Subject: Robot for bomb squads, buses and aircraft

Hello,

We make equipment for police bomb squads and sell it through dealers, who also do the repairs with ordinary hand tools. We need a tracked bomb disposal robot with an arm, a claw and a camera mast, for work inside buses, trains and airliners. We expect to sell 80 a year.

It has to drive through a 480 mm passage and stow in a van bay 1,300 mm long. Two people lift it by a handle at each end, so we want 74 kg at most and handles good for 400 N each. It should drive at 5 km/h and climb public stairs of up to 32 degrees, in rain and on wet streets.

The claw should open 200 mm, reach 2.4 m high and lift 8 kg off the floor half a metre ahead of the tracks. We would like the same 8 kg with the arm straight out and level; tell us if that can't be had. Close to the robot, arm and claw must take 20 kg (196 N). Towing eyes must take 900 N. If the power fails, nothing on the arm may move.

Squads fire their own tools from the robot. We need four firing outputs of at least 1.5 A into 2 ohms, leads included. Each must stay dead and shorted until two independent commands agree.

Squads already stock sealed 12 V, 8 Ah lead blocks, 151 x 65 x 94 mm, and 24 V chargers. Please use these, give us two hours per charge, and let one person change the pack in the street. Existing accessories clamp to 25 mm T-slot section with 6.5 mm slots.

Build cost should stay below 30,000 euros, with little money tied up in tooling. Processes and suppliers are your choice.

Regards

**Design reasoning**

**1. What sizes the robot**

Three cases govern: the 480 mm passage, a 32° stair, and a load held far ahead of a light, narrow vehicle. The third is the hardest, because the robot tips before its arm breaks.

**2. Long tracks instead of flippers**

- A stair with 170 mm risers at 32° has its edges 170/sin 32° = 321 mm apart. Outer axles 629 mm apart span almost two.
- Flippers would climb better. At 40 mm a side they would widen a 430 mm machine to 510 mm, so they lose.
- A 274 mm hull, two 8 mm gaps and two 70 mm tracks make 430 mm. The axle screws bring it to 435 mm.
- A sprung bar with two rollers trails behind and lets the robot pitch 35° before it meets its stop.

**3. Driving all six tyres**

One 400 W brushed gearmotor a side drives the rear axle by chain, and two more chains link the other axles. With a track off, the robot still drives.

- Need on the stair: 84 kg × 9.81 × sin 32° / 2 × 0.1145 m = 25 N m a side.
- Available: 15.5 × 18/12 = 23 N m, about 22 after losses, and 55 peak. A flight of stairs is therefore short-time duty.
- Speed: 214 × 12/18 = 143 rpm, or 6.2 km/h.

The track is rubber on an endless polyester cord. Its length pulls it 0.5 mm into the tyres, so there is no tensioner. Nylon fingers on both sides of the tyres keep it on.

**4. A hull of screwed plates**

A welded box would need its axle seats machined after welding. A casting needs a pattern that 80 a year barely repay. Flat 6061 plates serve the cost target, and dealers can replace one. The sides and deck are 8 mm thick, the floor 4 mm. All three axle seats in a side are finished in one set-up, because the link chains rely on their 314.3 mm pitch.

**5. Reaching 2.4 m from a 1.3 m bay**

Folded, the robot is about 1,150 mm long, from wrist to trailing rollers. A fixed forearm with the same reach would add 880 mm. So the forearm carries three nested box tubes with two 440 mm strokes. Upright, the tips reach 315 + 405 + 665 + 880 + 380 = 2,645 mm.

The tubes are extruded 6061 section with 3 mm walls, on acetal guides. With 8 kg level at full stretch, bending stays below 20 MPa in both moving tubes (inner: 105 N m / 5.6 cm³). They sit left of centre, so that their tail swings past the upper arm.

**6. Worm drives inside the arm**

Linear actuators can't give a 200° shoulder or a 260° elbow. Slanted gearmotors inside the upper arm drive worms, and the harness passes through the hollow joint shafts.

| Axis | Need | Rated |
|---|---|---|
| Shoulder, 8 kg, arm level, extension in | 112 for the load + about 132 for the arm = 244 N m | 25 × 24 × 0.55 = 330 N m |
| Elbow, 20 kg, forearm level, extension in | 196 × 1.02 + about 60 = 260 N m | 25 × 22 × 0.55 = 300 N m |
| Wrist, 20 kg | 196 × 0.355 + about 4 = 74 N m | 4.5 × 30 × 0.55 = 74 N m |
| Turret, first case on a 10° cross slope | 244 × sin 10° = 42 N m | 12 × 82/18, less losses = 52 N m |
| Claw roll, 8 kg held 100 mm off its axis | 8 N m | 6 × 35/20, less losses = 10 N m |
| Each extension screw, 8 kg, arm 60° up, fully out | about 140 N of weight + 2 × 87 N m / 0.12 m × 0.2 = 290 N of guide friction: 430 N | 800 N |
| Camera tilt, under 1 kg within 30 mm of its axis | 0.3 N m | 1 N m |

Turret, shoulder, elbow, wrist and claw roll have spring brakes. The extension and jaw screws lock themselves.

**7. A claw that rolls without end**

A 1,600 N actuator screws into the roll spindle, turns with it and is fed through a slip ring, so no cable winds up. A 34 mm stroke swings two linked fingers to about 250 mm at the tips.

Without a brake, a load held off the roll axis would turn the claw as the power fails. The roll motor's spring brake holds 0.05 × 231 × 35/20 = 20 N m at the claw, against 8.4 × 35/20 = 15 N m at the motor's own peak. It makes the motor 24 mm longer and lies at the rear of the hand: a longer reach would overload the wrist.

**8. Tipping sets the working load**

The main board is to work out the centre of mass from joint angles, tilt and shoulder current, and to stop any move towards tipping. That software is still to be written. Until it is proven with loads to the front and side, no robot may be delivered. Estimated loads, over the front unless stated:

- arm level: 4 kg with the extension in, 1.5 kg half out, none fully out
- arm 60° up or steeper: 8 kg at any extension
- to the side, arm level: 1.5 kg with the extension in; half out, barred even empty

Level, 4 kg × 1.37 m + about 12.5 for the arm = 18 kg m about the front axle, but the hull is put at only 13.5 below. It must be weighed at each axle before the guard uses these loads.

**9. Battery, firing lines and cables**

- Two blocks in series give 24 V. They sit in a front drawer with a blind-mating plug and two toggle latches.
- The front handle is on the drawer's door. In a lift, the door's top edge closes a 0.5 mm gap and bears under the deck. With the latches forgotten, a lift up a 32° stair would pull at the drawer with 400 × sin 32° = 212 N, and could drop the robot. So a 5 mm spring plunger on the door rides up a ramp in the deck and drops 4 mm into a slot as the drawer shuts. The handle test must show that it holds with both latches open.
- Each firing pair has a relay that shorts it and parts it from the supply at both poles. A second processor holds an arming relay. Its contacts also feed the pair relays' coils, as otherwise one command alone would lift a short. Through 10 ohms, 24 V / 12 ohms gives 2 A; a 12 ohm resistor would give only 21 V / 14 ohms = 1.5 A with a nearly empty pack, and leave nothing for voltage drop.
- The arm's four leads lie in a loop under the turret, wind round both joint shafts and end at a board in the forearm. From there a cable chain follows the extension.
- Without a stop, a runaway turret would tear these leads, firing lead included. So an 8 mm pin in the deck meets one of two in the turret's disc at ±131°, just past the ±130° that the controller allows. At the drive's peak it takes 78 N m / 0.086 m = 910 N.

**Making**

- *Laser-cut plate* (hull, brackets, fingers): one thickness each, holes drilled in jigs, the seats for axle housings and turret seal and the deck's ramp and slot for the plunger finished on a router.
- *Milled 6061* (arm halves, towers, forks, wrist): every pocket opens to a flat side; holes in the edges need further set-ups.
- *Sawn section* (box tubes, rails, saddle): only length and holes are worked, and the legs of the saddle.
- *Turned 42CrMo4* (axles, shafts, worms): worm threads hardened, journals ground.
- *Moulded*: only tracks and guide fingers get moulds, at 160 and 5,120 a year.
- *Bought*: motors, worm wheels, bearings, chains, wheels, cameras, radio, latches.

**Assembly and service**

1. Screw the hull together on its floor; fit axles, motors and chains.
2. Bring in the electronics on their tray from below, on a gasketed hatch. They come out the same way.
3. Shim the worms on the bench, close the upper arm, add towers and disc.
4. Build up the deck with the turret and close the hull.
5. Add forearm, extension, wrist and claw.
6. Add mast, wheels, tracks and trailing bar; slide in the battery.

**Check against the brief**

The model that follows has neither the lower weight nor cooler motor bridges. Its release waits for both, the tipping guard, the tests of the firing outputs and the drawer's plunger, and all else left open here.

| Target | Verdict |
|---|---|
| 480 mm passage | Met: 435 mm over the axle screws |
| 1,300 mm bay | Met: about 1,150 mm |
| 74 kg | Missed: estimated at 84 kg. 10 kg must come out of plates, wheels and arm; strength and tipping loads then need new sums |
| Handles, 400 N | To be tested; at 84 kg an even share is 412 N, above the 400 N; at 74 kg it is 363 N, but battery, turret and folded arm load the front handle more, and beyond 55% of the weight it passes 400 N again. Each end must be weighed |
| 5 km/h | Met: 6.2 km/h |
| 32° stairs | To be tested: torque is within peak; heating and grip are open |
| 200 mm jaws, 2.4 m reach | Met: 250 mm and 2.64 m |
| 8 kg off the floor | To be tested. About the front axle, the hull holds some 43 × 0.314 = 13.5 kg m against 5.1 for the load and about 5.6 for forearm and hand; taking 9 kg out of plates and wheels would use up the 2.8 kg m to spare |
| 8 kg straight out, level | Missed: 4 kg at best; 8 kg would take at least 4 × 1.37 = 5.5 kg m more behind the front axle, against the 74 kg. The buyer must say whether less will do |
| 20 kg close in | To be tested: the wrist has no margin and needs a stronger gearmotor; at stall the pads press with about 190 N each, so 20 kg needs friction above 0.5; and the robot tips unless the claw stays near the tracks |
| Towing, 900 N | To be tested; at the rear, if three of the plate's six M4 screws take it all, each sees 300 N; the front eyes pull on the door's two 1,000 N latches |
| Nothing moves without power | Met: five axes have spring brakes (turret: 0.1 × 236 × 82/18 = 108 N m against 42), and the extension and jaw screws lock themselves; the claw's roll holds 20 N m, against 15 N m at its motor's peak |
| Firing outputs | To be tested: one command alone lifts no short, as the pair relays' coils get current only through the arming relay. With a nearly empty pack, 21 V / 12 ohms = 1.75 A; at 1.5 A, 21 − 1.5 × 12 = 3 V is left for voltage drop |
| Two hours | To be tested: 192 Wh allows 96 W at most, less at high current; main board, radio and cameras take 24 × 1.8 = 43 W of it. The drives' share needs a duty cycle from the buyer |
| Battery blocks, T-slot accessories | Met for size: 2 × 94 + 12 = 200 mm in a 201 mm case, and 25 mm rails with 6.5 mm slots. Whether the stocked blocks are high-rate, with 6.3 mm tabs, is still to be asked |
| 24 V chargers | To be tested: they charge through a two-pin M12 socket behind a 5 A fuse; the plug for their lead comes in the box |
| Pack change by one person | Met: two latches and a spring plunger to open, a pack of about 7 kg |
| Rain | To be tested with spray, above all at floor screws and tube guides |
| Hand-tool repair | Met for screwed units; pressed joint shafts need a puller, and stay open until the dealers confirm that they have one |
| 30,000 euros | Not costed; every part must be priced first. Plate, stock section, brushed track motors and only two kinds of moulded part serve it |

Weak spots:

- The turret's gear has 0.04 mm of play on its spigot, which takes at most 0.015 mm of its 0.3 mm backlash. Its stop pins are worked out for the drive's peak, not for the blow of a swinging arm; that sum is still due.
- Only thread locker and the sealant under their heads seal the floor screws. If water gets past, they need O-rings.
- The camera lead leaves its trunnion without a bush, and needs one.
- The motor bridges for turret and wrist overheat if held at their current limit. They need a larger type or a heat path before boards are ordered.

design.py (build123d, millimetres) builds the pieces and their assembly, and ends with product, the parts list, where each made piece names the folder of its shop programs. Its other words: bodies: what moves as one, the first standing still; joins: how the copies of a body hold; joints: a tree, each at 0 in the pose drawn; stops: copies that meet at the end of a range; loops: pins that close a linkage; couples: gears, screws, belts and cables; rolls: how it runs on the floor; cables: drawn only; order: each copy with the way it comes from, and how far; show: about six seconds of the product at work; along: threaded on before the wire is fixed; slings: cloth or cord fast to two bodies; yearly: how many are made in a year; spec: the ratings, loads, sizes and flows of such a product; drives: what moves each axis; tools: tool points with their payload; tolerances: datums, sizes and fits that matter, by piece. Part 1 of 6:

FILE: design.py
"""Tracked bomb disposal robot with a five-axis arm, a telescopic extension and a camera mast.
x is the robot's left, y its rear, z up; the origin lies on the floor under the middle axle."""
from contextlib import contextmanager
from functools import cache
from itertools import product as pairs
from math import acos, asin, atan2, ceil, cos, degrees, hypot, pi, radians, sin, sqrt, tan

from build123d import *


X, Y, Z = Vector(1, 0, 0), Vector(0, 1, 0), Vector(0, 0, 1)
CUT, SIDES = Mode.SUBTRACT, (1, -1)
PRESS, SEAT_PRESS = 0.01, 0.02  # bearings sit on k5 journals and in N7 seats
DOWEL_PRESS = 0.02  # holes that hold a dowel are reamed under its size
HEXAGON_PLAY, HEXAGON_PILOT = 0.14, 0.2  # a broached socket (to ISO 691) and its pilot hole, over the flats of the shaft
SLIP_PLAY = 0.15  # a side, where a milled piece meets the bore of a tube or a stack of plates

# ---------------------------------------------------------------- running gear
CHAIN_PITCH, AXLE_TEETH, MOTOR_TEETH = 9.525, 18, 12  # 06B-1 chain
AXLE_PITCH, AXLE_Z = 33 * CHAIN_PITCH, 132
TYRE_R, RIM_R, WHEEL_BOLT_R = 114.5, 82, 57
TRACK_X, TRACK_W, BELT_R, BELT_T, LUG_H = 180, 70, 117, 3, 12
LUGS, RIBS, GUIDES, GUIDE_X, TRACK_PHASE = 32, 160, 16, 22, 38
TRACK_LENGTH = 4 * AXLE_PITCH + 2 * pi * BELT_R
CORD_R, CORD_T, CORD_W, CORD_TAB, TRACK_PULL = 118, 1, 66, 10, 0.5  # the cord in the belt, and how far it pulls the ribs into the tyres
AXLE_D, AXLE_COLLAR, AXLE_END, KEY_W = 20, 39, 72, 6  # along an axle, from the hull's side
SPROCKET_L, OUTER_CHAIN_X, INNER_CHAIN_X = 16, 121, 105
DRIVE_LINKS, DRIVE_FACE_X = {1: 36, -1: 54}, 88
SKID_Y, SKID_X = AXLE_PITCH / 2, 203

# ---------------------------------------------------------------- hull
HULL_X, WALL, HULL_Y, TAIL_Y = 137, 8, 364, 420
INNER_X, EDGE_X = HULL_X - WALL, HULL_X - WALL / 2
FLOOR_Z, FLOOR_TOP, FLOOR_Y, SILL_Z, DECK_Z, DECK_TOP = 70, 74, 335, 100, 203, 211
DOOR_IN, DOOR_OUT, DOOR_Z = -366, -374, (92, 202.5)
RAIL_X, RAIL, RAIL_Y = 116, 25, (-345, 272)
LATCH_X, EYE_X, DOOR_CAMERA_Z, HANDLE_Z = 101, 63, 170, (112, 140)
CASE_X, CASE_T, CASE_Z, CASE_REAR = 102, 1.5, 101, -187
CROSS_ROD, REAR_GRIP, GRIP_X = (404, 224), (452, 246), 62
BAR_X, ROLLER_AT, ROLLER_X = 12, (600, 32), 62
BAR_PIVOT, BAR_LIFT, STRUT_TOP, STRUT_SLANT = (439, 108), 55, (436, 176), 45  # lifted, the bar lets the robot pitch 35 degrees
STRUT_LENGTH, STRUT_STROKE, STRUT_BODY, STRUT_EYE = 185, 60, 90, 16  # gas spring 6/15
SPEAKER_AT, BOX_X, BOX_Y, BOX_TOP = (56, -98), (-40, 74), (205, 285), 248
TRAY_Z = 84

# ---------------------------------------------------------------- arm
TURRET_Y, DISC_D, DISC_Z, DISC_TOP = -260, 200, 216, 228
TURRET_TEETH, PINION_TEETH, TURRET_MODULE, TURRET_MOTOR_Z = 82, 18, 2, 174
PINION_Y = TURRET_Y + TURRET_MODULE * (TURRET_TEETH + PINION_TEETH) / 2
LEAD_D, LEAD_WAY, TIE_HEIGHT, HARNESS_BORE = 2.2, 10, 7, 18  # the arm's four leads, the width of their way, their height in a tie, and the bores that they run in
SHOULDER_Z, TOWER_R, TOWER_IN, TOWER_OUT, COVER_T = 315, 43, 27, 72, 3
TOWER_GASKET_T, TOWER_GAP = 1, 0.8  # as cut, and under its cover
UPPER_ARM, ARM_HALF, BLISTER_X, COVER_BEVEL = 405, 26, 30, 1.2
WHEEL_X, GUARD_X, BEARING_X, BOSS_X, RECESS_X, SHAFT_END = 12, 12.5, 16.5, 29.5, 30.5, 48  # from the middle of a joint outward
BOSS_D, JOURNAL, SHAFT_COLLAR, GUARD_R, LOOP_R = 70, 40, 46, 36.5, 33.5
END_SQUARE, WHEEL_SQUARE, WRIST_SQUARE, WRIST_WHEEL_SQUARE = (30, 5), (41, 10), (20, 4.2), (26, 4)  # across flats, and corner radius
SQUARE_PRESS = 0.03  # the squares are pressed home, so that a joint has no play there
UPPER_ARM_RISE, FOREARM_RISE, HAND_RISE = 1.5, 10.6, 16
FORK_X, FORK_BOSS_X, FORK_COVER_T, FORK_R = 35, 48.5, 2.5, 41
ADAPTER_Y, ADAPTER_TOP = (-465, -215), 72
TUBE_X, TUBE_Z, TUBE_WALL, STROKE, SCREW_Z, SCREW_D, SCREW_LEAD = 59.5, 111, 3, 440, 14.5, 10, 2
OUTER_TUBE, MIDDLE_TUBE, INNER_TUBE = (51, 76, -537, 116, 5), (39, 64, -549, 12, 5), (27, 52, -585, -20, 3.2)  # width, height, front, rear, corner
COLLAR_Y, BULKHEAD_Y, CHAIN_Z = (-310, -264), 42, (153, 208)
WRIST_Y, WRIST_Z, WRIST_HALF, WRIST_TOP = -665, 147, 20, 58
HAND_HALF, HAND_R, HAND_REAR, HAND_SEAM, HAND_END, COVER_X = 22, 36, 41, 98, 155, 19.5
ROLL_Z, ROLL_TEETH, ROLL_PINION_TEETH, ROLL_MOTOR_Y, ROLL_MOTOR_L = 9, 35, 20, 76, 110
ROLL_MOTOR_ANGLE = 80  # below level, seen from the spindle
ROLL_MOTOR_X, ROLL_MOTOR_Z, _ = Vector(0, ROLL_Z) + Vector((ROLL_TEETH + ROLL_PINION_TEETH) / 2, 0).rotate(Axis.Z, -ROLL_MOTOR_ANGLE)
JAW_NOSE, JAW_TUBE, JAW_BODY, JAW_ROD = (18, 10), (21, 70), (28, 62), 14  # the jaw actuator's threaded nose, screw tube and gear motor: diameter and length; its rod
ROLL_SHAFT, ROLL_HEXAGON, CAPSULE_D, ROLL_CAPSULE_L = 8, 7, 12.5, 13.5
CLAW_Y, CLAW_BASE, JAW_STROKE = 168, 8, 34
JAW_OVERTRAVEL, JAW_SQUEEZE, CLAW_PIN_PLAY = 1, 0.1, 0.04  # the rod has stroke left when the pads meet; it takes up the pins' play and presses them until it stalls
LINK_PIN, HEEL_PIN, KNUCKLE, CLAW_PIN = (0, 18), (24, 20), (48, 70), 5  # along and across the claw
FINGER_X, LINK_X, CLAW_PLATE, TIP_HALF, TIP_END = 9, 13.5, 4, 18, 212

# ---------------------------------------------------------------- mast
MAST_AT, MAST_PIVOT_Z, MAST_GAP, MAST_CHEEK, MAST_LIFT = (107, 335), 345, 18, 10, (-27, 63)
LOWER_MAST, UPPER_MAST, HEAD_Z, TILT_Z = (338, 628), (512, 704), 713, 125
PAN_TURN, TILT_TURN = 15, 25
YOKE_HALF, YOKE_IN, YOKE_OUT, BAR_TOP, BAR_END = 19, -36, -62, 35, 30
HEAD_LEAD_Z, STAY_T, TRUNNION_D = BAR_TOP - 3, 4, 6  # the leads from the slip ring run under the pan cover
MAST_INLET_Z, STUB_Y, STUB_Z, REAR_CAMERA_Z, ANTENNA_AT = 388, -41, 474, 405, (-158, 345)

# ---------------------------------------------------------------- frames of the links
WORLD = Location()
TURRET = Pos(0, TURRET_Y, 0)
UPPER = Pos(0, TURRET_Y, SHOULDER_Z) * Rot(UPPER_ARM_RISE, 0, 0)
FORE = UPPER * Pos(0, UPPER_ARM, 0) * Rot(-UPPER_ARM_RISE - FOREARM_RISE, 0, 0)
TUBES = FORE * Pos(TUBE_X, 0, TUBE_Z)
WRIST = FORE * Pos(TUBE_X, WRIST_Y, WRIST_Z)
HAND = WRIST * Pos(WRIST_HALF + 1 + HAND_HALF, 0, 0) * Rot(FOREARM_RISE + HAND_RISE, 0, 0)
CLAW = HAND * Pos(0, CLAW_Y, ROLL_Z)
MAST = Pos(*MAST_AT, 0)
HEAD = MAST * Pos(0, 0, HEAD_Z) * Rot(0, 0, PAN_TURN)
CAMERA = HEAD * Pos(0, 0, TILT_Z) * Rot(0, TILT_TURN, 0)
ALONG_X, ALONG_Y = Location(Plane.YZ), Rot(-90, 0, 0)  # lay a piece's z axis along x or y


def facing(point, way, across=None):
    return Location(Plane(Vector(point), x_dir=across, z_dir=way))


def polar(r, angle):
    return r * cos(radians(angle)), r * sin(radians(angle))


def ring(r, count, z, start=45):
    return [(*polar(r, start + k * 360 / count), z) for k in range(count)]


# ---------------------------------------------------------------- features
def plane_across(axis, at):
    return {"x": Plane.YZ.offset(at), "y": Plane.XZ.offset(-at), "z": Plane.XY.offset(at)}[axis]


def outline(corners):
    """A face from corners (u, v) or (u, v, radius)."""
    points, ends = [Vector(c[0], c[1]) for c in corners], []
    for k, (c, p) in enumerate(zip(corners, points)):
        if len(c) < 3 or not c[2]:
            ends.append((p, None, p))
            continue
        back, on = (points[k - 1] - p).normalized(), (points[(k + 1) % len(points)] - p).normalized()
        half = acos(back.dot(on)) / 2
        ends.append((p + back * c[2] / tan(half), p + (back + on).normalized() * c[2] * (1 / sin(half) - 1), p + on * c[2] / tan(half)))
    with BuildSketch(mode=Mode.PRIVATE) as sketch:
        with BuildLine():
            for (start, middle, end), (following, _, _) in zip(ends, ends[1:] + ends[:1]):
                if middle is not None:
                    ThreePointArc(start, middle, end)
                if (following - end).length > 1e-6:
                    Line(end, following)
        make_face()
    return sketch.sketch.face()


def rectangle(u0, u1, v0, v1, r=0):
    return [(u0, v0, r), (u1, v0, r), (u1, v1, r), (u0, v1, r)]


def square(size, r=0, high=None):
    return rectangle(-size / 2, size / 2, -(high or size) / 2, (high or size) / 2, r)


def square_hole(size):
    """Takes a square of this size and corner as a press fit."""
    return square(size[0] - SQUARE_PRESS, size[1] - SQUARE_PRESS / 2)


def slot(a, b, width):
    along = (Vector(b) - Vector(a)).normalized() * width / 2
    across = Vector(-along.Y, along.X)
    return [(p.X, p.Y, width / 2) for p in (Vector(a) - along - across, Vector(b) + along - across, Vector(b) + along + across, Vector(a) - along + across)]


def slab(axis, corners, a, b, mode=Mode.ADD):
    """Extrudes an outline from a to b along x (corners in y, z), y (x, z) or z (x, y)."""
    extrude(plane_across(axis, a) * outline(corners), amount=b - a, dir={"x": X, "y": Y, "z": Z}[axis], mode=mode)


def block(x0, x1, y0, y1, z0, z1, mode=Mode.ADD):
    slab("z", rectangle(x0, x1, y0, y1), z0, z1, mode)


def rod(axis, centre, d, a, b, mode=Mode.ADD):
    with Locations(Location(plane_across(axis, (a + b) / 2)) * Pos(*centre)):
        Cylinder(d / 2, abs(b - a), mode=mode)


def turned(profile, places=(WORLD,), mode=Mode.ADD):
    """Revolves corners (radius, z) about z, at each of the places."""
    solid = Solid.revolve(Plane.XZ * outline(profile), 360, Axis.Z)
    add([solid.moved(place) for place in places], mode=mode)


def steps(*lengths, lead=0.5):
    """A turned profile from (diameter, from, to) steps, both ends chamfered."""
    points = [p for d, a, b in lengths for p in ((d / 2, a), (d / 2, b))]
    (r0, z0), (r1, z1) = points[0], points[-1]
    ends = ([(r0 - lead, z0), (r0, z0 + lead)], [(r1, z1 - lead), (r1 - lead, z1)]) if lead else (points[:1], points[-1:])
    return [(0, z0), *ends[0], *points[1:-1], *ends[1], (0, z1)]


def seat(point, way, d, depth, lead=0.5):
    """A bore with a flat floor and a lead-in chamfer; way points out of it."""
    turned([(0, 0), (d / 2 + lead, 0), (d / 2, -lead), (d / 2, -depth), (0, -depth)], [facing(point, way)], CUT)


def drill_each(places, d, depth, ream=False):
    """Drilled or reamed holes; each place's z axis points out of its hole."""
    turned([(0, 0), (d / 2, 0), (d / 2, -depth), (0, -depth - 0.3 * d)], places, CUT)


def drill(point, way, d, depth, ream=False):
    drill_each([facing(point, way)], d, depth, ream)


PITCHES = {2.5: 0.45, 3: 0.5, 4: 0.7, 5: 0.8, 6: 1, 8: 1.25, 10: 1, 12: 1, 16: 1, 18: 1}
CLEARANCE = {2.5: 2.9, 3: 3.4, 4: 4.5, 5: 5.5, 6: 6.6, 8: 9}
STANDARDS = {"Button": "ISO7380", "Countersunk": "ISO10642", "Cap": "ISO4762", "Hexagon": "ISO4017", "Set": "ISO4026"}


class Screws:
    """Like screws that point one way: their heads bear at the points, and they pass through grip before their thread bites."""

    def __init__(self, kind, d, length, grip, way, points, through=False):
        self.kind, self.d, self.length, self.grip, self.way, self.points, self.through = kind, d, length, grip, Vector(way), points, through
        self.pitch, self.name = PITCHES[d], f"{kind} screw M{d}x{length}"
        self.tapped = length + (4 if through else 1.6 * self.pitch)
        self.drilled = self.tapped + (0 if through else 2 * self.pitch)

    def places(self, frame=WORLD):
        return [frame * facing(p, self.way) for p in self.points]

    def threads(self):
        return [{"male": False, "d": self.d, "pitch": self.pitch, "from": Vector(p) - self.way * self.grip, "to": Vector(p) - self.way * self.tapped} for p in self.points]

    def seen_from(self, frame):
        """The same screws in the coordinates of a piece that stands at frame."""
        back = frame.inverse()
        return Screws(self.kind, self.d, self.length, self.grip, direction(back, self.way), [point_in(back, p) for p in self.points], self.through)


def point_in(frame, point=(0, 0, 0)):
    return (frame * Pos(point)).position


def direction(frame, way):
    return point_in(frame, way) - frame.position


def holes(*sets):
    """Countersinks, clearance holes and tapped holes, wherever these screws pass through the piece."""
    for s in sets:
        r, core = s.d / 2, (s.d - s.pitch) / 2
        if not s.grip:
            mouth = [(0, 1), (r, 1)]
        elif s.kind == "Countersunk":
            mouth = [(0, 0), (1.12 * s.d, 0), (CLEARANCE[s.d] / 2, CLEARANCE[s.d] / 2 - 1.12 * s.d), (CLEARANCE[s.d] / 2, -s.grip), (r, -s.grip)]
        else:
            mouth = [(0, 0), (CLEARANCE[s.d] / 2, 0), (CLEARANCE[s.d] / 2, -s.grip), (r, -s.grip)]
        floor = [(0, -s.tapped)] if s.through else [(core, -s.tapped), (core, -s.drilled), (0, -s.drilled - 0.6 * core)]
        turned([*mouth, (r, -s.tapped), *floor], s.places(), CUT)


def both(kind, d, length, grip, x, spots, through=False):
    """Screws from the left and from the right, at the same (y, z) spots."""
    return [Screws(kind, d, length, grip, X * s, [(s * x, *p) for p in spots], through) for s in SIDES]


def gear_outline(module, teeth, backlash):
    """Involute teeth of 20 degrees, with a tooth on +x."""
    pitch_r = module * teeth / 2
    base, root, tip = pitch_r * cos(radians(20)), pitch_r - 1.25 * module, pitch_r + module
    involute = lambda r: tan(acos(min(base / r, 1))) - acos(min(base / r, 1))
    half = lambda r: degrees((pi * module / 2 - backlash) / 2 / pitch_r + involute(pitch_r) - involute(r))
    low = max(base, root)
    radii = [low + (tip - low) * f for f in (0, 0.08, 0.25, 0.5, 0.75, 1)]
    with BuildSketch(mode=Mode.PRIVATE) as sketch:
        with BuildLine():
            for k in range(teeth):
                a, b = k * 360 / teeth, (k + 1) * 360 / teeth
                for side in SIDES:
                    Spline(*[polar(r, a + side * half(r)) for r in radii])
                    if low > root:
                        Line(polar(root, a + side * half(low)), polar(low, a + side * half(low)))
                ThreePointArc(polar(tip, a - half(tip)), polar(tip, a), polar(tip, a + half(tip)))
                ThreePointArc(polar(root, a + half(low)), polar(root, (a + b) / 2), polar(root, b - half(low)))
        make_face()
    return sketch.sketch.face()


def hexagon(flats):
    """Two of its flats face x."""
    return [polar(flats / 2 / cos(pi / 6), 30 + 60 * k) for k in range(6)]


def broached(flats, a, b):
    slab("z", hexagon(flats + HEXAGON_PLAY), a, b, CUT)


def keyway(bore, width, a, b):
    """A keyway on +x in a hub, to DIN 6885."""
    block(0, bore / 2 + width / 2 - 0.2, -width / 2, width / 2, a, b, CUT)


def key_seat(d, width, a, b):
    slab("x", slot((0, a + width / 2), (0, b - width / 2), width), d / 2 - width / 2 - 0.5, d, CUT)


# ---------------------------------------------------------------- standard parts
@cache
def make_screw(kind, d, length):
    r, socket = d / 2, {2.5: 1.5, 3: 2, 4: 2.5, 5: 3, 6: 4, 8: 5}[d]
    tip = [(0, -length), (0.8 * r, -length), (r, 0.2 * r - length)]
    with BuildPart() as screw:
        if kind == "Countersunk":
            top = 0
            turned([*tip, (r, -0.62 * d), (1.12 * d, 0), (0, 0)])
        elif kind == "Button":
            top, edge = 0.55 * d, {3: 2.85, 4: 3.8, 5: 4.75, 6: 5.25, 8: 7}[d]
            turned([*tip, (r, 0), (edge, 0), (edge, 0.15 * top), (0.7 * edge, 0.8 * top, 0.5 * d), (0.4 * edge, top), (0, top)])
        elif kind == "Cap":
            top, edge = d, {3: 2.75, 4: 3.5, 5: 4.25, 6: 5, 8: 6.5}[d]
            turned([*tip, (r, 0), (edge, 0), (edge, top), (0, top)])
        elif kind == "Set":
            top, socket = 0, d / 2
            turned([*tip, (r, 0), (0, 0)])
        else:
            turned([*tip, (r, 0), (0, 0)])
            slab("z", [polar({6: 10, 8: 13}[d] / 2 / cos(pi / 6), 60 * k) for k in range(6)], 0, {6: 4, 8: 5.3}[d])
        if kind != "Hexagon":
            slab("z", [polar(socket / 2 / cos(pi / 6), 60 * k) for k in range(6)], top - 0.4 * d, top, CUT)
    return screw.part


@cache
def make_ring(bore, outside, width):
    """A washer, a bearing ring or a seal, standing on z = 0."""
    with BuildPart() as part:
        turned(rectangle(bore / 2, outside / 2, 0, width))
    return part.part


BEARINGS = {"6004": (20, 42, 12), "6908": (JOURNAL, 62, 12), "6805": (25, 37, 7), "6802": (15, 24, 5), "A4138": (15, 35, 11), "7000": (10, 26, 8)}


def make_bearing(size, outer):
    bore, outside, width = BEARINGS[size]
    race = bore + 0.32 * (outside - bore)
    return make_ring(race + 0.2, outside, width) if outer else make_ring(bore, race, width)


@cache
def make_pin(d, length):
    with BuildPart() as pin:
        turned(steps((d, 0, length), lead=d / 10))
    return pin.part


@cache
def make_key(width, length):
    with BuildPart() as key:
        slab("x", slot((0, width / 2), (0, length - width / 2), width), 0, width)
    return key.part


@cache
def make_grommet(d, length):
    bore, r = d - 3 if d > 5 else 2.5, d / 2 + 0.28  # its hole squeezes it by a sixth or more
    with BuildPart() as grommet:
        turned([(bore / 2, -length), (r, -length), (r, 0), (d / 2 + 1.5, 0), (d / 2 + 1.5, 0.8), (bore / 2, 0.8)])
    return grommet.part


@cache
def make_cable_tie():
    with BuildPart() as tie:
        slab("z", square(12.4, 1, 10), 0, 2)
        slab("y", rectangle(-6.2, 6.2, 0, TIE_HEIGHT + 2.5), -1.8, 1.8)
        slab("y", rectangle(-LEAD_WAY / 2, LEAD_WAY / 2, TIE_HEIGHT - 1.3, TIE_HEIGHT + 1.3), -1.8, 1.8, CUT)
    return tie.part


@cache
def make_standoff(length):
    with BuildPart() as standoff:
        slab("z", [polar(3.17, 60 * k) for k in range(6)], 0, length)
        rod("z", (0, 0), 3, 0, length, CUT)
    return standoff.part


def gearmotor(d, length, gearbox, screws, shaft_d):
    """The case of a planetary gearmotor: its face at z = 0, its encoder at the far end."""
    with BuildPart() as case:
        turned(steps((d - 6, -length, 10 - length), (d - 2, 10 - length, -gearbox), (d, -gearbox, 0)))
        rod("z", (0, 0), shaft_d + 0.1, -10, 0, CUT)
        holes(screws)
    return case.part


def motor_shaft(d, length, key):
    with BuildPart() as shaft:
        turned(steps((d, -10, length)))
        key_seat(d, *key)
    return shaft.part


def hexagon_shaft(d, length, flats):
    """Round in its gearbox and through the motor's plate."""
    with BuildPart() as shaft:
        turned(steps((d, -10, length), lead=(d - flats) / 2 + 0.3))
        extrude(Plane.XY.offset(6) * (outline(square(2 * d)) - outline(hexagon(flats))), amount=length, dir=Z, mode=CUT)
    return shaft.part


# ================================================================ hull
def axle_frame(side, k):
    """z runs outward along the axle from the hull's side; k is -1 front, 0 middle, 1 rear."""
    return Pos(side * HULL_X, k * AXLE_PITCH, AXLE_Z) * Rot(0, 90 * side, 0)


def pitch_radius(teeth):
    return CHAIN_PITCH / 2 / sin(pi / teeth)


def drive_distance(side):
    """From the rear axle to its motor, for a taut chain of whole links."""
    c = 100
    for _ in range(20):
        a = asin((pitch_radius(AXLE_TEETH) - pitch_radius(MOTOR_TEETH)) / c)
        c = (DRIVE_LINKS[side] - (AXLE_TEETH + MOTOR_TEETH) / 2 - (AXLE_TEETH - MOTOR_TEETH) * a / pi) * CHAIN_PITCH / 2 / cos(a)
    return c


def drive_frame(side):
    return Pos(side * DRIVE_FACE_X, AXLE_PITCH - drive_distance(side), AXLE_Z) * Rot(0, 90 * side, 0)


LEFT_SIDE = Pos(EDGE_X, 0, 0)
HOUSING_SCREWS = Screws("Button", 5, 12, 6, Z, ring(32.5, 4, 6), True)
SILL_SCREWS = both("Button", 4, 16, WALL, HULL_X, [(s * y, z) for s in SIDES for y, z in ((328, 91), (348, 92))])
HEADER_SCREWS = both("Button", 4, 16, WALL, HULL_X, [(-HULL_Y + 6, DECK_Z - 6)])
REAR_SCREWS = both("Button", 4, 16, WALL, HULL_X, [(HULL_Y - WALL / 2, z) for z in (115, 180)])
REAR_PORTS = Screws("Stud", 12, 8, 0, Y, [(-70, HULL_Y, 114), (70, HULL_Y, 180)], True)  # charging, and the vent for the batteries' gas
TOW_SCREWS = both("Button", 4, 20, WALL, HULL_X, [(TAIL_Y - WALL / 2, z) for z in (140, 163, 192)])
ROD_SCREWS = both("Button", 6, 20, WALL, HULL_X, [CROSS_ROD])
FLOOR_SCREWS = Screws("Countersunk", 4, 12, 4, -Z, [(s * EDGE_X, y, FLOOR_Z) for s in SIDES for y in range(-275, 276, 110)] + [(x, s * 327, FLOOR_Z) for s in SIDES for x in (-50, 50)])
DECK_SCREWS = Screws("Button", 4, 16, WALL, Z, [(s * EDGE_X, y, DECK_TOP) for s in SIDES for y in range(-335, 296, 90)] + [(x, y, DECK_TOP) for x in (-45, 45) for y in (-HULL_Y + 6, HULL_Y - WALL / 2)])
SKID_FOOT_T = 5
BRACKET_SCREWS = Screws("Countersunk", 4, 12, SKID_FOOT_T, -X, [(0, 0, z) for z in (125, 153)])
SKID_FOOT_SCREWS = Screws("Button", 4, 12, SKID_FOOT_T, X, [(SKID_FOOT_T, s * 10, z) for s in SIDES for z in (112, 140)], True)
BLANKING_SCREWS = both("Button", 6, 8, 0, HULL_X, [(y, 180) for y in (173, 190)], True)  # in the threads for accessories
SKID_SCREWS = Screws("Countersunk", 4, 12, 4, X, [(SKID_X + 4 - HULL_X, 0, z) for z in (87, 102)])
SKID_FRAMES = [Pos(s * HULL_X, y, 0) * Rot(0, 0, 90 - 90 * s) for s in SIDES for y in (-SKID_Y, SKID_Y)]
DRIVE_SCREWS = Screws("Countersunk", 6, 20, WALL, Z, ring(28, 4, WALL))
DRIVE_FEET = Screws("Button", 5, 16, 4, -Z, [(0, y, -4) for y in (-30, 0, 30)])
CHAIN_TAKE_UP = 3  # each way, in the floor's slots
DRIVE_PLATES = {s: Pos(s * (DRIVE_FACE_X + WALL / 2), AXLE_PITCH - drive_distance(s), FLOOR_TOP) * Rot(0, 0, 90 - 90 * s) for s in SIDES}
BLOCK_SCREWS = Screws("Countersunk", 4, 16, 4, -Z, [(0, y, -4) for y in (-16, 16)])
SLIPPERS = [Pos(s * x, y, FLOOR_TOP) for s in SIDES for x, y in ((OUTER_CHAIN_X, -SKID_Y), (INNER_CHAIN_X, 115))]
GUIDE_SCREWS = Screws("Countersunk", 4, 16, 4, -Z, [(s * CASE_X, y, FLOOR_Z) for s in SIDES for y in (-300, -210)])
BOARD_T, BOARD_POST = 1.6, 12
TOOL_BOARD, TOOL_BOARD_HOLES, TOOL_BOARD_AT = (110, 56), [(x, y) for x in (-51, 0, 51) for y in (-24, 24)], Pos(0, 288, FLOOR_TOP + BOARD_POST)
RESISTOR_AT, RESISTOR_H = Pos(73, 285, FLOOR_TOP), 14.5  # the floor cools it
RESISTOR_SCREWS = Screws("Button", 3, 6, 2, Z, [(s * 9.9, s * 9.15, 2) for s in SIDES], True)
TRAY_POSTS = [(x, y) for x in (-82, 82) for y in (-107, 56)]
TRAY_FEET = Screws("Countersunk", 3, 8, 4, -Z, [(*p, FLOOR_Z) for p in TRAY_POSTS], True)
TRAY_SCREWS = Screws("Button", 3, 8, 3, Z, [(*p, TRAY_Z + 3) for p in TRAY_POSTS], True)
SOCKET_SCREWS = Screws("Countersunk", 4, 12, 4, -Z, [(x, CASE_REAR + 20, FLOOR_Z) for x in (50, 70)])


def belly(grow, r=0):
    """The opening that the electronics drop out through, grown all round."""
    return rectangle(-90 - grow, 90 + grow, -114 - grow, 63 + grow, r)


def belly_screws(grow, per_side):
    corners = [Vector(x, y, FLOOR_Z) for x, y, _ in belly(grow)]
    return Screws("Countersunk", 3, 8, FLOOR_TOP - FLOOR_Z, -Z, [tuple(a + (b - a) * (k + 0.5) / per_side) for a, b in zip(corners, corners[1:] + corners[:1]) for k in range(per_side)], True)


BELLY_SCREWS, BELLY_FRAME_SCREWS = belly_screws(9, 3), belly_screws(19, 2)


def at_frames(screws, *frames):
    return [screws.seen_from(frame.inverse()) for frame in frames]


@cache
def make_side_plate():
    with BuildPart() as plate:
        slab("x", [(-HULL_Y, DECK_Z), (-HULL_Y, 92), (-FLOOR_Y, FLOOR_TOP), (FLOOR_Y, FLOOR_TOP), (TAIL_Y, 127, 8), (TAIL_Y, 240, 15), (388, 240, 15), (378, DECK_Z, 4)], -WALL / 2, WALL / 2)
        for k in (-1, 0, 1):
            seat((WALL / 2, k * AXLE_PITCH, AXLE_Z), X, 50, WALL)
        sets = [SILL_SCREWS[0], HEADER_SCREWS[0], REAR_SCREWS[0], TOW_SCREWS[0], ROD_SCREWS[0], BLANKING_SCREWS[0], FLOOR_SCREWS, DECK_SCREWS]
        sets += at_frames(HOUSING_SCREWS, *(axle_frame(1, k) for k in (-1, 0, 1))) + at_frames(SKID_FOOT_SCREWS, *SKID_FRAMES[:2])
        holes(*(s.seen_from(LEFT_SIDE) for s in sets))
    return plate.part


@cache
def make_floor():
    with BuildPart() as floor:
        block(-HULL_X, HULL_X, -FLOOR_Y, FLOOR_Y, FLOOR_Z, FLOOR_TOP)
        slab("z", belly(14, 6.5), FLOOR_Z, FLOOR_TOP, CUT)
        for x, y, _ in (point_in(plate, foot) for plate in DRIVE_PLATES.values() for foot in DRIVE_FEET.points):  # the motors slide to tension their chains
            slab("z", slot((x, y - CHAIN_TAKE_UP), (x, y + CHAIN_TAKE_UP), CLEARANCE[5]), FLOOR_Z, FLOOR_TOP, CUT)
        holes(FLOOR_SCREWS, BELLY_FRAME_SCREWS, SOCKET_SCREWS, GUIDE_SCREWS, *at_frames(BLOCK_SCREWS, *SLIPPERS), *at_frames(post_screws(TOOL_BOARD_HOLES, 4, 10), TOOL_BOARD_AT),
              *at_frames(RESISTOR_SCREWS, RESISTOR_AT))
    return floor.part


@cache
def make_belly_frame():
    with BuildPart() as frame:
        slab("z", belly(23.5, 8), FLOOR_TOP, FLOOR_TOP + 5)
        slab("z", belly(0, 4), FLOOR_TOP, FLOOR_TOP + 5, CUT)
        holes(BELLY_SCREWS, BELLY_FRAME_SCREWS)
    return frame.part


@cache
def make_belly_hatch():
    with BuildPart() as hatch:
        slab("z", belly(13.5, 6), FLOOR_Z, FLOOR_TOP)
        extrude(Plane.XY.offset(FLOOR_TOP) * (outline(belly(5.5, 9.5)) - outline(belly(0.5, 4.5))), amount=1, dir=-Z, mode=CUT)
        holes(BELLY_SCREWS, TRAY_FEET)
    return hatch.part


@cache
def make_belly_gasket():  # the hatch seats on its frame and squeezes it by a third
    with BuildPart() as gasket:
        extrude(Plane.XY.offset(FLOOR_TOP - 1) * (outline(belly(5.2, 9.2)) - outline(belly(0.8, 4.8))), amount=1.5, dir=Z)
    return gasket.part


SILL = [(HULL_Y, SILL_Z), (HULL_Y, 92), (FLOOR_Y, FLOOR_TOP), (320, FLOOR_TOP), (320, SILL_Z)]


@cache
def make_sill():
    with BuildPart() as sill:
        slab("x", SILL, -INNER_X, INNER_X)
        holes(*SILL_SCREWS, FLOOR_SCREWS)
    return sill.part


@cache
def make_header():
    with BuildPart() as header:
        block(-INNER_X, INNER_X, -HULL_Y, 12 - HULL_Y, DECK_Z - 12, DECK_Z)
        holes(*HEADER_SCREWS, Screws("Button", 4, 16, WALL, Z, DECK_SCREWS.points[-4::2], True))
    return header.part


@cache
def make_rear_plate():
    with BuildPart() as plate:
        block(-INNER_X, INNER_X, HULL_Y - WALL, HULL_Y, SILL_Z, DECK_Z)
        holes(*REAR_SCREWS, DECK_SCREWS, REAR_PORTS)
    return plate.part


UPPER_EYES = Screws("Stud", 8, 10, 0, Y, [(s * 100, TAIL_Y, 181) for s in SIDES], True)
LOWER_EYES = Screws("Stud", 8, 16, WALL, Y, [(s * 100, TAIL_Y + WALL, 139) for s in SIDES], True)
GRIP_PLATE_SCREWS = Screws("Button", 4, 20, WALL, -Y, [(s * (GRIP_X + WALL / 2), TAIL_Y - WALL, z) for s in SIDES for z in (168, 192)])
GRIP_SCREWS = both("Button", 6, 20, WALL, GRIP_X + WALL, [REAR_GRIP])


@cache
def make_tow_plate():
    with BuildPart() as plate:
        block(-INNER_X, INNER_X, TAIL_Y - WALL, TAIL_Y, 128, 200)
        holes(*TOW_SCREWS, UPPER_EYES, LOWER_EYES, GRIP_PLATE_SCREWS)
    return plate.part


def grip_bar(half):
    with BuildPart() as bar:
        turned(steps((22, -half, half)))
        holes(*(Screws("Button", 6, 20, WALL, Z * s, [(0, 0, s * (half + WALL))]) for s in SIDES))
    return bar.part


@cache
def make_cross_rod():
    return grip_bar(INNER_X)


@cache
def make_rear_grip():
    return grip_bar(GRIP_X)


@cache
def make_grip_plate():
    with BuildPart() as plate:
        slab("x", [(TAIL_Y, 158), (438, 158, 8), (470, 260, 13), (438, 262, 12), (TAIL_Y, 205)], -WALL / 2, WALL / 2)
        holes(*(s.seen_from(Pos(GRIP_X + WALL / 2, 0, 0)) for s in (GRIP_PLATE_SCREWS, GRIP_SCREWS[0])))
    return plate.part


@cache
def make_skid_bracket():
    reach = SKID_X - HULL_X
    with BuildPart() as bracket:
        slab("y", [(SKID_FOOT_T, 168), (SKID_FOOT_T, 112), (reach - 18, 104, 6), (reach - 16, 80, 2), (reach, 80), (reach, 112), (11, 168)], -WALL / 2, WALL / 2)
        slab("y", [(17, 150, 2), (17, 116, 2), (54, 112, 2)], -WALL, WALL, CUT)
        holes(BRACKET_SCREWS, SKID_SCREWS)
    return bracket.part


@cache
def make_skid_foot():
    with BuildPart() as foot:
        slab("x", rectangle(-17, 17, 105, 168, 4), 0, SKID_FOOT_T)
        holes(BRACKET_SCREWS, SKID_FOOT_SCREWS)
    return foot.part


@cache
def make_skid():
    with BuildPart() as skid:
        slab("x", [(-60, 48, 2), (60, 48, 2), (43, 82, 60), (38, 111, 3), (-38, 111, 3), (-43, 82, 60)], SKID_X - HULL_X, SKID_X - HULL_X + 4)
        holes(SKID_SCREWS)
    return skid.part


# ---------------------------------------------------------------- battery drawer
HANDLE_SCREWS = Screws("Button", 5, 40, 34, -Y, [(s * 66, DOOR_OUT - 34, 119) for s in SIDES], True)
FRONT_EYES = Screws("Stud", 8, 10, 0, Z, [(s * EYE_X, DOOR_OUT - 18, HANDLE_Z[1]) for s in SIDES])
CORNER, GASKET_T, LATCH_LIFT = 14, 3, 5
CORNER_AT = (CASE_X - CASE_T - CORNER / 2, DOOR_IN + CASE_T + CORNER / 2)
CASE_SCREWS = Screws("Button", 3, 6, CASE_T, Y, [(s * 30, DOOR_IN + CASE_T, 137) for s in SIDES])
CORNER_SCREWS = Screws("Button", 3, 20, CASE_T + CORNER, Y, [(s * CORNER_AT[0], CORNER_AT[1] + CORNER / 2, z) for s in SIDES for z in (108.5, 135.5)])
CASE_SIDE_SCREWS = both("Button", 3, 10, CASE_T, CASE_X, [(CORNER_AT[1], z) for z in (114, 141)])
CAMERA_SCREWS = Screws("Countersunk", 3, 14, WALL, Z, ring(25, 4, WALL))
DOOR_CAMERA = facing((0, DOOR_IN, DOOR_CAMERA_Z), -Y, X)
LATCH_SCREWS = Screws("Button", 3, 6, 1.5, -Y, [(s * 17, -1.5, z) for s in SIDES for z in (160, 194)])
CATCH_SCREWS = Screws("Button", 3, 6, 2, Z, [(s * 16, y, DECK_TOP + 2) for s in SIDES for y in (8, 20)])
DRAWER_CATCH_AT, CATCH_FOOT_T = (65, -355), 4  # a spring plunger that locks the drawer to the deck as it shuts
DRAWER_CATCH = Screws("Stud", 10, 17, 0, Z, [(*DRAWER_CATCH_AT, DECK_TOP + 18)], True)
CATCH_FOOT_SCREWS = Screws("Button", 4, 8, CATCH_FOOT_T, -Y, [(DRAWER_CATCH_AT[0] + s * 4.5, DOOR_OUT - CATCH_FOOT_T, 193) for s in SIDES])
LATCHES = [Pos(s * LATCH_X, DOOR_OUT, 0) for s in SIDES]
PLUG_SCREWS = Screws("Button", 3, 6, CASE_T, -Y, [(x, CASE_REAR - CASE_T, 116) for x in (50, 70)])


@cache
def make_door():
    with BuildPart() as door:
        slab("y", rectangle(-HULL_X, HULL_X, *DOOR_Z, 4), DOOR_OUT, DOOR_IN)
        rod("y", (0, DOOR_CAMERA_Z), 38, DOOR_OUT, DOOR_IN, CUT)
        holes(HANDLE_SCREWS, CASE_SCREWS, CORNER_SCREWS, CATCH_FOOT_SCREWS, *at_frames(CAMERA_SCREWS, DOOR_CAMERA), *at_frames(LATCH_SCREWS, *LATCHES))
    return door.part


@cache
def make_door_gasket():  # the latches squeeze it by a third
    with BuildPart() as gasket:
        slab("y", rectangle(-HULL_X, HULL_X, *DOOR_Z, 4), DOOR_IN, DOOR_IN + GASKET_T)
        slab("y", rectangle(-INNER_X, INNER_X, SILL_Z - 1, DECK_Z - 10, 3), DOOR_IN, DOOR_IN + GASKET_T, CUT)
    return gasket.part


@cache
def make_front_handle():
    half = [(76, 0), (76, -34, 4), (56, -34, 4), (44, -48, 20)]
    inside = [(-50, 0), (-50, -26, 6), (-38, -38, 10), (38, -38, 10), (50, -26, 6), (50, 0)]
    with BuildPart() as handle:
        slab("z", [(x, DOOR_OUT + y, *r) for x, y, *r in half + [(-x, y, *r) for x, y, *r in half[::-1]] + inside], *HANDLE_Z)
        holes(HANDLE_SCREWS, FRONT_EYES)
    return handle.part


CASE_FLANGES = {"side": 45, "front": 45, "rear": 24}


@cache
def make_battery_case():
    t, front, relief = CASE_T, DOOR_IN, 2 * CASE_T + 1
    bent = lambda a, b, ha, hb: [(a, CASE_Z + ha), (a, CASE_Z, 2 * t), (b, CASE_Z, 2 * t), (b, CASE_Z + hb), (b - t, CASE_Z + hb), (b - t, CASE_Z + t, t), (a + t, CASE_Z + t, t), (a + t, CASE_Z + ha)]
    with BuildPart() as case:
        slab("y", bent(-CASE_X, CASE_X, CASE_FLANGES["side"], CASE_FLANGES["side"]), front + relief, CASE_REAR - relief)
        slab("x", bent(front, CASE_REAR, CASE_FLANGES["front"], CASE_FLANGES["rear"]), relief - CASE_X, CASE_X - relief)
        holes(CASE_SCREWS, CORNER_SCREWS, *CASE_SIDE_SCREWS, PLUG_SCREWS)
    return case.part


@cache
def make_case_corner():
    with BuildPart() as corner:
        slab("z", square(CORNER), CASE_Z + 4, CASE_Z + CASE_FLANGES["side"])
        holes(*(s.seen_from(Pos(*CORNER_AT)) for s in (CORNER_SCREWS, CASE_SIDE_SCREWS[0])))
    return corner.part


# Two blocks of the 151 x 65 x 94 size lie on their sides with their lids toward each other, one with its terminals forward and one rearward
BATTERY, BATTERY_GAP, BATTERY_Y = (94, 151, 65), 12, -269
POLES = [Pos(BATTERY[0] / 2, 62, z) for z in (55, 10)]  # plus and minus, on the lid
TAB_W, TAB_T, TAB_HEIGHT, LUG_REACH = 6.35, 0.8, 3.4, 24  # F2 tabs, and their receptacles
FUSE, FUSE_SLANT = (9, 40, 14), 37


@cache
def make_battery():
    width, length, height = BATTERY
    low, high = TAB_HEIGHT - TAB_T / 2, TAB_HEIGHT + TAB_T / 2
    tab = outline([(0, 2), (high, 2), (high, -9), (low, -9), (low, 2 - TAB_T), (0, 2 - TAB_T)])
    with BuildPart() as battery:
        slab("y", rectangle(-width / 2, width / 2, 0, height, 3), -length / 2, length / 2)
        extrude([pole * tab for pole in POLES], amount=TAB_W / 2, both=True)
    return battery.part


@cache
def make_pack_fuse():
    thick, length, width = FUSE
    with BuildPart() as fuse:
        slab("x", square(length, 4, width), -thick / 2, thick / 2)
    return fuse.part


@cache
def make_pole_lug():
    with BuildPart() as lug:
        slab("y", rectangle(TAB_HEIGHT - 2.2, TAB_HEIGHT + 2.2, -4.5, 4.5, 1), -15, 0)
        rod("y", (TAB_HEIGHT, 0), 5.6, -LUG_REACH, -15)
        block(TAB_HEIGHT - TAB_T / 2, TAB_HEIGHT + TAB_T / 2, -10, 0, -TAB_W / 2, TAB_W / 2, CUT)
    return lug.part


@cache
def make_battery_plug():
    with BuildPart() as plug:
        block(42, 78, CASE_REAR, CASE_REAR + 10, 108, 124)
        block(48, 72, CASE_REAR + 10, CASE_REAR + 20, 112, 120)
        chamfer(plug.faces().sort_by(Axis.Y)[-1].edges(), 2.5)
        holes(PLUG_SCREWS)
    return plug.part


@cache
def make_battery_socket():
    with BuildPart() as socket:
        block(42, 78, CASE_REAR + 10.5, CASE_REAR + 30, FLOOR_TOP, 126)
        block(47.4, 72.6, CASE_REAR + 10, CASE_REAR + 21, 111.4, 120.6, CUT)
        chamfer(socket.faces().sort_by(Axis.Y)[0].inner_wires().edges(), 2)  # with the plug's taper it gathers 5 mm each way
        holes(SOCKET_SCREWS)
    return socket.part


GUIDE_PLAY, GUIDE_FLARE, GUIDE_OUT = 0.4, 8, 112


def case_guide(side):
    """It reaches to the hull's mouth, flares to gather the case, ramps it onto its ledge and holds it down as its plug goes in."""
    span = lambda a, b: sorted((side * a, side * b))
    face, mouth, sill, rear, lip = CASE_X + GUIDE_PLAY, 2 - HULL_Y, 0.2 - SILL[-1][0], CASE_REAR - 3, CASE_Z + CASE_FLANGES["side"] + GUIDE_PLAY
    with BuildPart() as guide:
        slab("z", [(side * x, y) for x, y in ((face, rear), (face, sill), (face + GUIDE_FLARE, mouth), (GUIDE_OUT, mouth), (GUIDE_OUT, rear))], FLOOR_TOP, CASE_Z + 11)
        block(*span(face, GUIDE_OUT), mouth, sill, FLOOR_TOP, SILL_Z + 0.2, CUT)
        slab("x", slot((sill - 3.3, SILL_Z - 10), (sill - 3.3, SILL_Z + 0.2), 6.6), *span(face, GUIDE_OUT), CUT)  # relief for the sill's corner
        slab("x", [(sill, FLOOR_TOP), (rear, FLOOR_TOP), (rear, CASE_Z), (sill + 20, CASE_Z), (sill, SILL_Z - 1)], *span(CASE_X - 10, face))
        slab("x", [(rear - 60, CASE_Z), (rear, CASE_Z), (rear, lip + 5), (rear - 50, lip + 5), (rear - 50, CASE_Z + 11, 3.2), (rear - 60, CASE_Z + 11)], *span(face, GUIDE_OUT))
        slab("x", [(rear - 50, lip + 3), (rear - 36, lip), (rear, lip), (rear, lip + 5), (rear - 50, lip + 5)], *span(CASE_X - CASE_T, face))
        holes(GUIDE_SCREWS)
    return guide.part


@cache
def make_case_guide():
    return case_guide(1)

@cache
def make_right_case_guide():
    return case_guide(-1)


@cache
def make_latch():
    with BuildPart() as latch:
        slab("y", rectangle(-21, 21, 154, 200, 3), -1.5, 0)
        slab("x", rectangle(-11, -1.5, 156, 196), -12, 12)
        rod("x", (-7, 168), 5, -14, 14)
        block(-8.1, 8.1, -7.1, -4.9, 182, 196, CUT)
        block(-10.1, 10.1, -7.1, -4.9, 178, 182 + LATCH_LIFT, CUT)
        block(-3.1, 3.1, -11, -7, 178, 182 + LATCH_LIFT, CUT)
        holes(LATCH_SCREWS)
    return latch.part


@cache
def make_latch_hook():
    with BuildPart() as hook:
        slab("x", [(-11.1, 186), (-14, 186), (-14, 120, 20), (-18, 108), (-15.5, 107), (-11.1, 120, 20)], -10, 10)
        slab("x", [(-7, 196.1), (-7, 219, 4), (9, 219, 2), (9, 213.5), (8, 213.5), (7, 214.5), (7, 217), (-5, 217, 2), (-5, 196.1)], -10, 10)
        block(-8, 8, -7, -5, 182, 197)
        block(-10, 10, -7, -5, 178, 182)
        block(-3, 3, -12, -7, 178, 182)
    return hook.part


@cache
def make_latch_catch():
    with BuildPart() as catch:
        slab("z", rectangle(-21, 21, 3, 25, 3), DECK_TOP, DECK_TOP + 2)
        block(-10, 10, 4, 7, DECK_TOP + 2, 217)
        holes(CATCH_SCREWS)
    return catch.part


@cache
def make_catch_bracket():  # it stands on the door and holds the plunger over the deck
    (x, y), top = DRAWER_CATCH_AT, DECK_TOP + 18
    with BuildPart() as bracket:
        slab("x", [(DOOR_OUT - CATCH_FOOT_T, 185), (DOOR_OUT, 185), (DOOR_OUT, DECK_TOP + 2, 3.2), (y + 8, DECK_TOP + 2), (y + 8, top, 1), (DOOR_OUT - CATCH_FOOT_T, top, 6)], x - 9, x + 9)
        holes(DRAWER_CATCH, CATCH_FOOT_SCREWS)
    return bracket.part


@cache
def make_eye_bolt(shank):
    with BuildPart() as eye:
        turned(steps((8, -shank, 0), (17, 0, 6)))
        with Locations(Pos(0, 0, 23) * Rot(90, 0, 0)):
            Torus(15.5, 3.5)
    return eye.part


@cache
def make_drive_camera():
    with BuildPart() as camera:
        slab("z", square(44, 4, 41), -20, 0)
        turned(steps((37, 0, 6), (20, 6, 8)))
        seat((0, 0, 8), Z, 14, 1)
        holes(CAMERA_SCREWS)
    return camera.part


@cache
def make_infrared_ring():
    with BuildPart() as lamps:
        turned(rectangle(13.5, 15.5, 6, 6.4))
        with Locations(*ring(14.5, 12, 7.2)):
            Cylinder(2.2, 2.4)
    return lamps.part


# ---------------------------------------------------------------- track drives
@cache
def make_axle_housing():
    with BuildPart() as housing:
        turned(steps((49.96, -WALL, 0), (78, 0, 6), (52, 6, 36)))
        rod("z", (0, 0), 37, -WALL, 36, CUT)
        seat((0, 0, -WALL), -Z, 42 - SEAT_PRESS, 12)
        seat((0, 0, 36), Z, 42 - SEAT_PRESS, 21)
        holes(HOUSING_SCREWS)
    return housing.part


def axle_start(sprockets):
    return -WALL - sprockets * SPROCKET_L


def axle_bolts(sprockets):
    return [Screws("Hexagon", 8, 16, 3.2, Z, [(0, 0, AXLE_END + 3)]), Screws("Hexagon", 8, 16, 3.2, -Z, [(0, 0, axle_start(sprockets) - 3)])]


def axle_keys(sprockets):
    """Where each key begins, and its length."""
    return [(AXLE_COLLAR + 2, 28), (axle_start(sprockets) + sprockets, 14 * sprockets)]


def axle(sprockets):
    with BuildPart() as shaft:
        turned(steps((AXLE_D, axle_start(sprockets) + 0.2, 27), (25, 27, AXLE_COLLAR), (AXLE_D, AXLE_COLLAR, AXLE_END - 0.2)))
        for start, length in axle_keys(sprockets):
            key_seat(AXLE_D, KEY_W, start, start + length)
        holes(*axle_bolts(sprockets))
    return shaft.part


@cache
def make_axle():
    return axle(2)


@cache
def make_front_axle():
    return axle(1)


@cache
def make_axle_spacer():
    with BuildPart() as spacer:
        turned(steps((26, 0, 11), lead=0.3))
        rod("z", (0, 0), AXLE_D + 0.5, 0, 11, CUT)
    return spacer.part


SPROCKET_SET_SCREW = Screws("Set", 4, 6, 0, -X, [(-13, 0, -8.5)], True)
DRIVE_NOSE, DRIVE_KEY = (36, 20), (5, 21.5, 18)  # diameter and length of the output bearings' housing; the key's width, start and length


def sprocket(teeth, bore, key, hub, *screws):
    """Its teeth stand at z = 0, with a gap on +x."""
    r, a, b = pitch_radius(teeth), hub[0][1], hub[-1][2]
    with BuildPart() as wheel:
        rod("z", (0, 0), 2 * r + 4, -2.65, 2.65)
        gaps = [Rot(0, 0, k * 360 / teeth) * outline([(r - 3.3, -3.2, 3.1), (r + 3, -4.4), (r + 3, 4.4), (r - 3.3, 3.2, 3.1)]) for k in range(teeth)]
        extrude(gaps, amount=3, both=True, mode=CUT)
        turned(steps(*hub, lead=0))
        rod("z", (0, 0), bore + 0.02, a, b, CUT)
        keyway(bore, key, a, b)
        holes(*screws)
    return wheel.part


@cache
def make_axle_sprocket():  # its hub is faced to length, and relieved to bear on the bearing's inner ring
    half = SPROCKET_L / 2
    return sprocket(AXLE_TEETH, AXLE_D, KEY_W, ((43, -half, half - 0.5), (27, half - 0.5, half)))


@cache
def make_motor_sprocket():
    return sprocket(MOTOR_TEETH, 14, DRIVE_KEY[0], ((26, -12, 7),), SPROCKET_SET_SCREW)


def chain_pins(teeth, centres):
    """The pins of a chain round an axle sprocket at the origin and a second sprocket on +x."""
    r1, r2 = pitch_radius(AXLE_TEETH), pitch_radius(teeth)
    a = asin((r1 - r2) / centres)
    run, wrap = centres * cos(a) / CHAIN_PITCH, teeth * (0.5 - a / pi)
    links, pins = round(2 * run + wrap + AXLE_TEETH * (0.5 + a / pi)), []
    for k in range(links):
        s = (k - a * AXLE_TEETH / 2 / pi) % links
        if s < run:
            pins.append(Vector(r1 * sin(a), r1 * cos(a)) + Vector(cos(a), -sin(a)) * s * CHAIN_PITCH)
        elif s < run + wrap:
            pins.append(Vector(centres, 0) + Vector(polar(r2, 90 - degrees(a) - (s - run) * 360 / teeth)))
        elif s < 2 * run + wrap:
            pins.append(Vector(centres + r2 * sin(a), -r2 * cos(a)) - Vector(cos(a), sin(a)) * (s - run - wrap) * CHAIN_PITCH)
        else:
            pins.append(Vector(polar(r1, degrees(a) - 90 - (s - 2 * run - wrap) * 360 / AXLE_TEETH)))
    return pins


@cache
def make_chain(teeth, centres):
    r1, r2 = pitch_radius(AXLE_TEETH), pitch_radius(teeth)
    a = 90 - degrees(asin((r1 - r2) / centres))
    with BuildPart() as chain:
        with BuildSketch(Plane.XY.offset(2.86), Plane.XY.offset(-5.4)):
            for grow, mode in ((4.1, Mode.ADD), (-4.1, CUT)):
                with BuildLine():
                    near, far = [polar(r1 + grow, t) for t in (a, 180, -a)], [Vector(centres, 0) + Vector(polar(r2 + grow, t)) for t in (-a, 0, a)]
                    ThreePointArc(*near), ThreePointArc(*far), Line(near[2], far[0]), Line(far[2], near[0])
                make_face(mode=mode)
        extrude(amount=2.54)
        with Locations(*chain_pins(teeth, centres)):
            Cylinder(3.1, 5.72)
    return chain.part


@cache
def make_chain_slipper():  # without the shims that raise it as its chain wears
    top = AXLE_Z - pitch_radius(AXLE_TEETH) - 4.1 - FLOOR_TOP
    with BuildPart() as slipper:
        slab("x", [(-25, 0), (25, 0), (25, top - 4), (12, top, 30), (-12, top, 30), (-25, top - 4)], -6, 6)
        holes(BLOCK_SCREWS)
    return slipper.part


DRIVE_MOUNT = Pos(0, 0, AXLE_Z - FLOOR_TOP) * Pos(-WALL / 2, 0, 0) * Rot(0, 90, 0)


@cache
def make_drive_plate():
    with BuildPart() as plate:
        slab("x", [(-41, 0), (41, 0), (41, 98, 30), (-41, 98, 30)], -WALL / 2, WALL / 2)
        rod("x", (0, AXLE_Z - FLOOR_TOP), DRIVE_NOSE[0] + 0.4, -WALL, WALL, CUT)
        holes(DRIVE_FEET, *at_frames(DRIVE_SCREWS, DRIVE_MOUNT))
    return plate.part


@cache
def make_drive_motor():
    with BuildPart() as case:
        turned(steps((60, -170, -140), (76, -140, -55), (72, -55, 0), (DRIVE_NOSE[0], 0, DRIVE_NOSE[1])))  # brake and encoder, motor, gearbox, output bearings
        rod("z", (0, 0), 14.1, -10, DRIVE_NOSE[1], CUT)
        holes(DRIVE_SCREWS)
    return case.part


@cache
def make_drive_shaft():
    width, start, length = DRIVE_KEY
    return motor_shaft(14, 40, key=(width, start, start + length))


# ---------------------------------------------------------------- wheels and tracks
WHEEL_MID = TRACK_X - HULL_X
WHEEL_BOLTS = Screws("Hexagon", 6, 12, 0, Z, ring(WHEEL_BOLT_R, 5, WHEEL_MID + 7, 0), True)


@cache
def make_wheel_hub():
    w = WHEEL_MID
    with BuildPart() as hub:
        turned([(AXLE_D / 2 + 0.02, AXLE_COLLAR), (30, AXLE_COLLAR), (30, w - 2), (74, w - 2, 4), (77, w - 28), (RIM_R, w - 28), (RIM_R, w + 28), (77, w + 28, 2), (74, w + 2, 4), (31, w + 2, 3), (29, AXLE_END - 2, 3), (15, AXLE_END - 2), (15, AXLE_END), (AXLE_D / 2 + 0.02, AXLE_END)])
        ribs = [Rot(0, 0, 36 + 72 * k) * (Plane.XZ * outline([(27, w), (78, w), (78, w + 21), (27, w + 26)])) for k in range(5)]
        extrude(ribs, amount=1.5, both=True)
        turned([(66, w), (69, w), (69, w + 10, 1), (66, w + 10, 1)])
        with Locations(*ring(WHEEL_BOLT_R, 5, w, 0)):
            Cylinder(8, 14)
        keyway(AXLE_D, KEY_W, AXLE_COLLAR, AXLE_END)
        holes(WHEEL_BOLTS)
    return hub.part
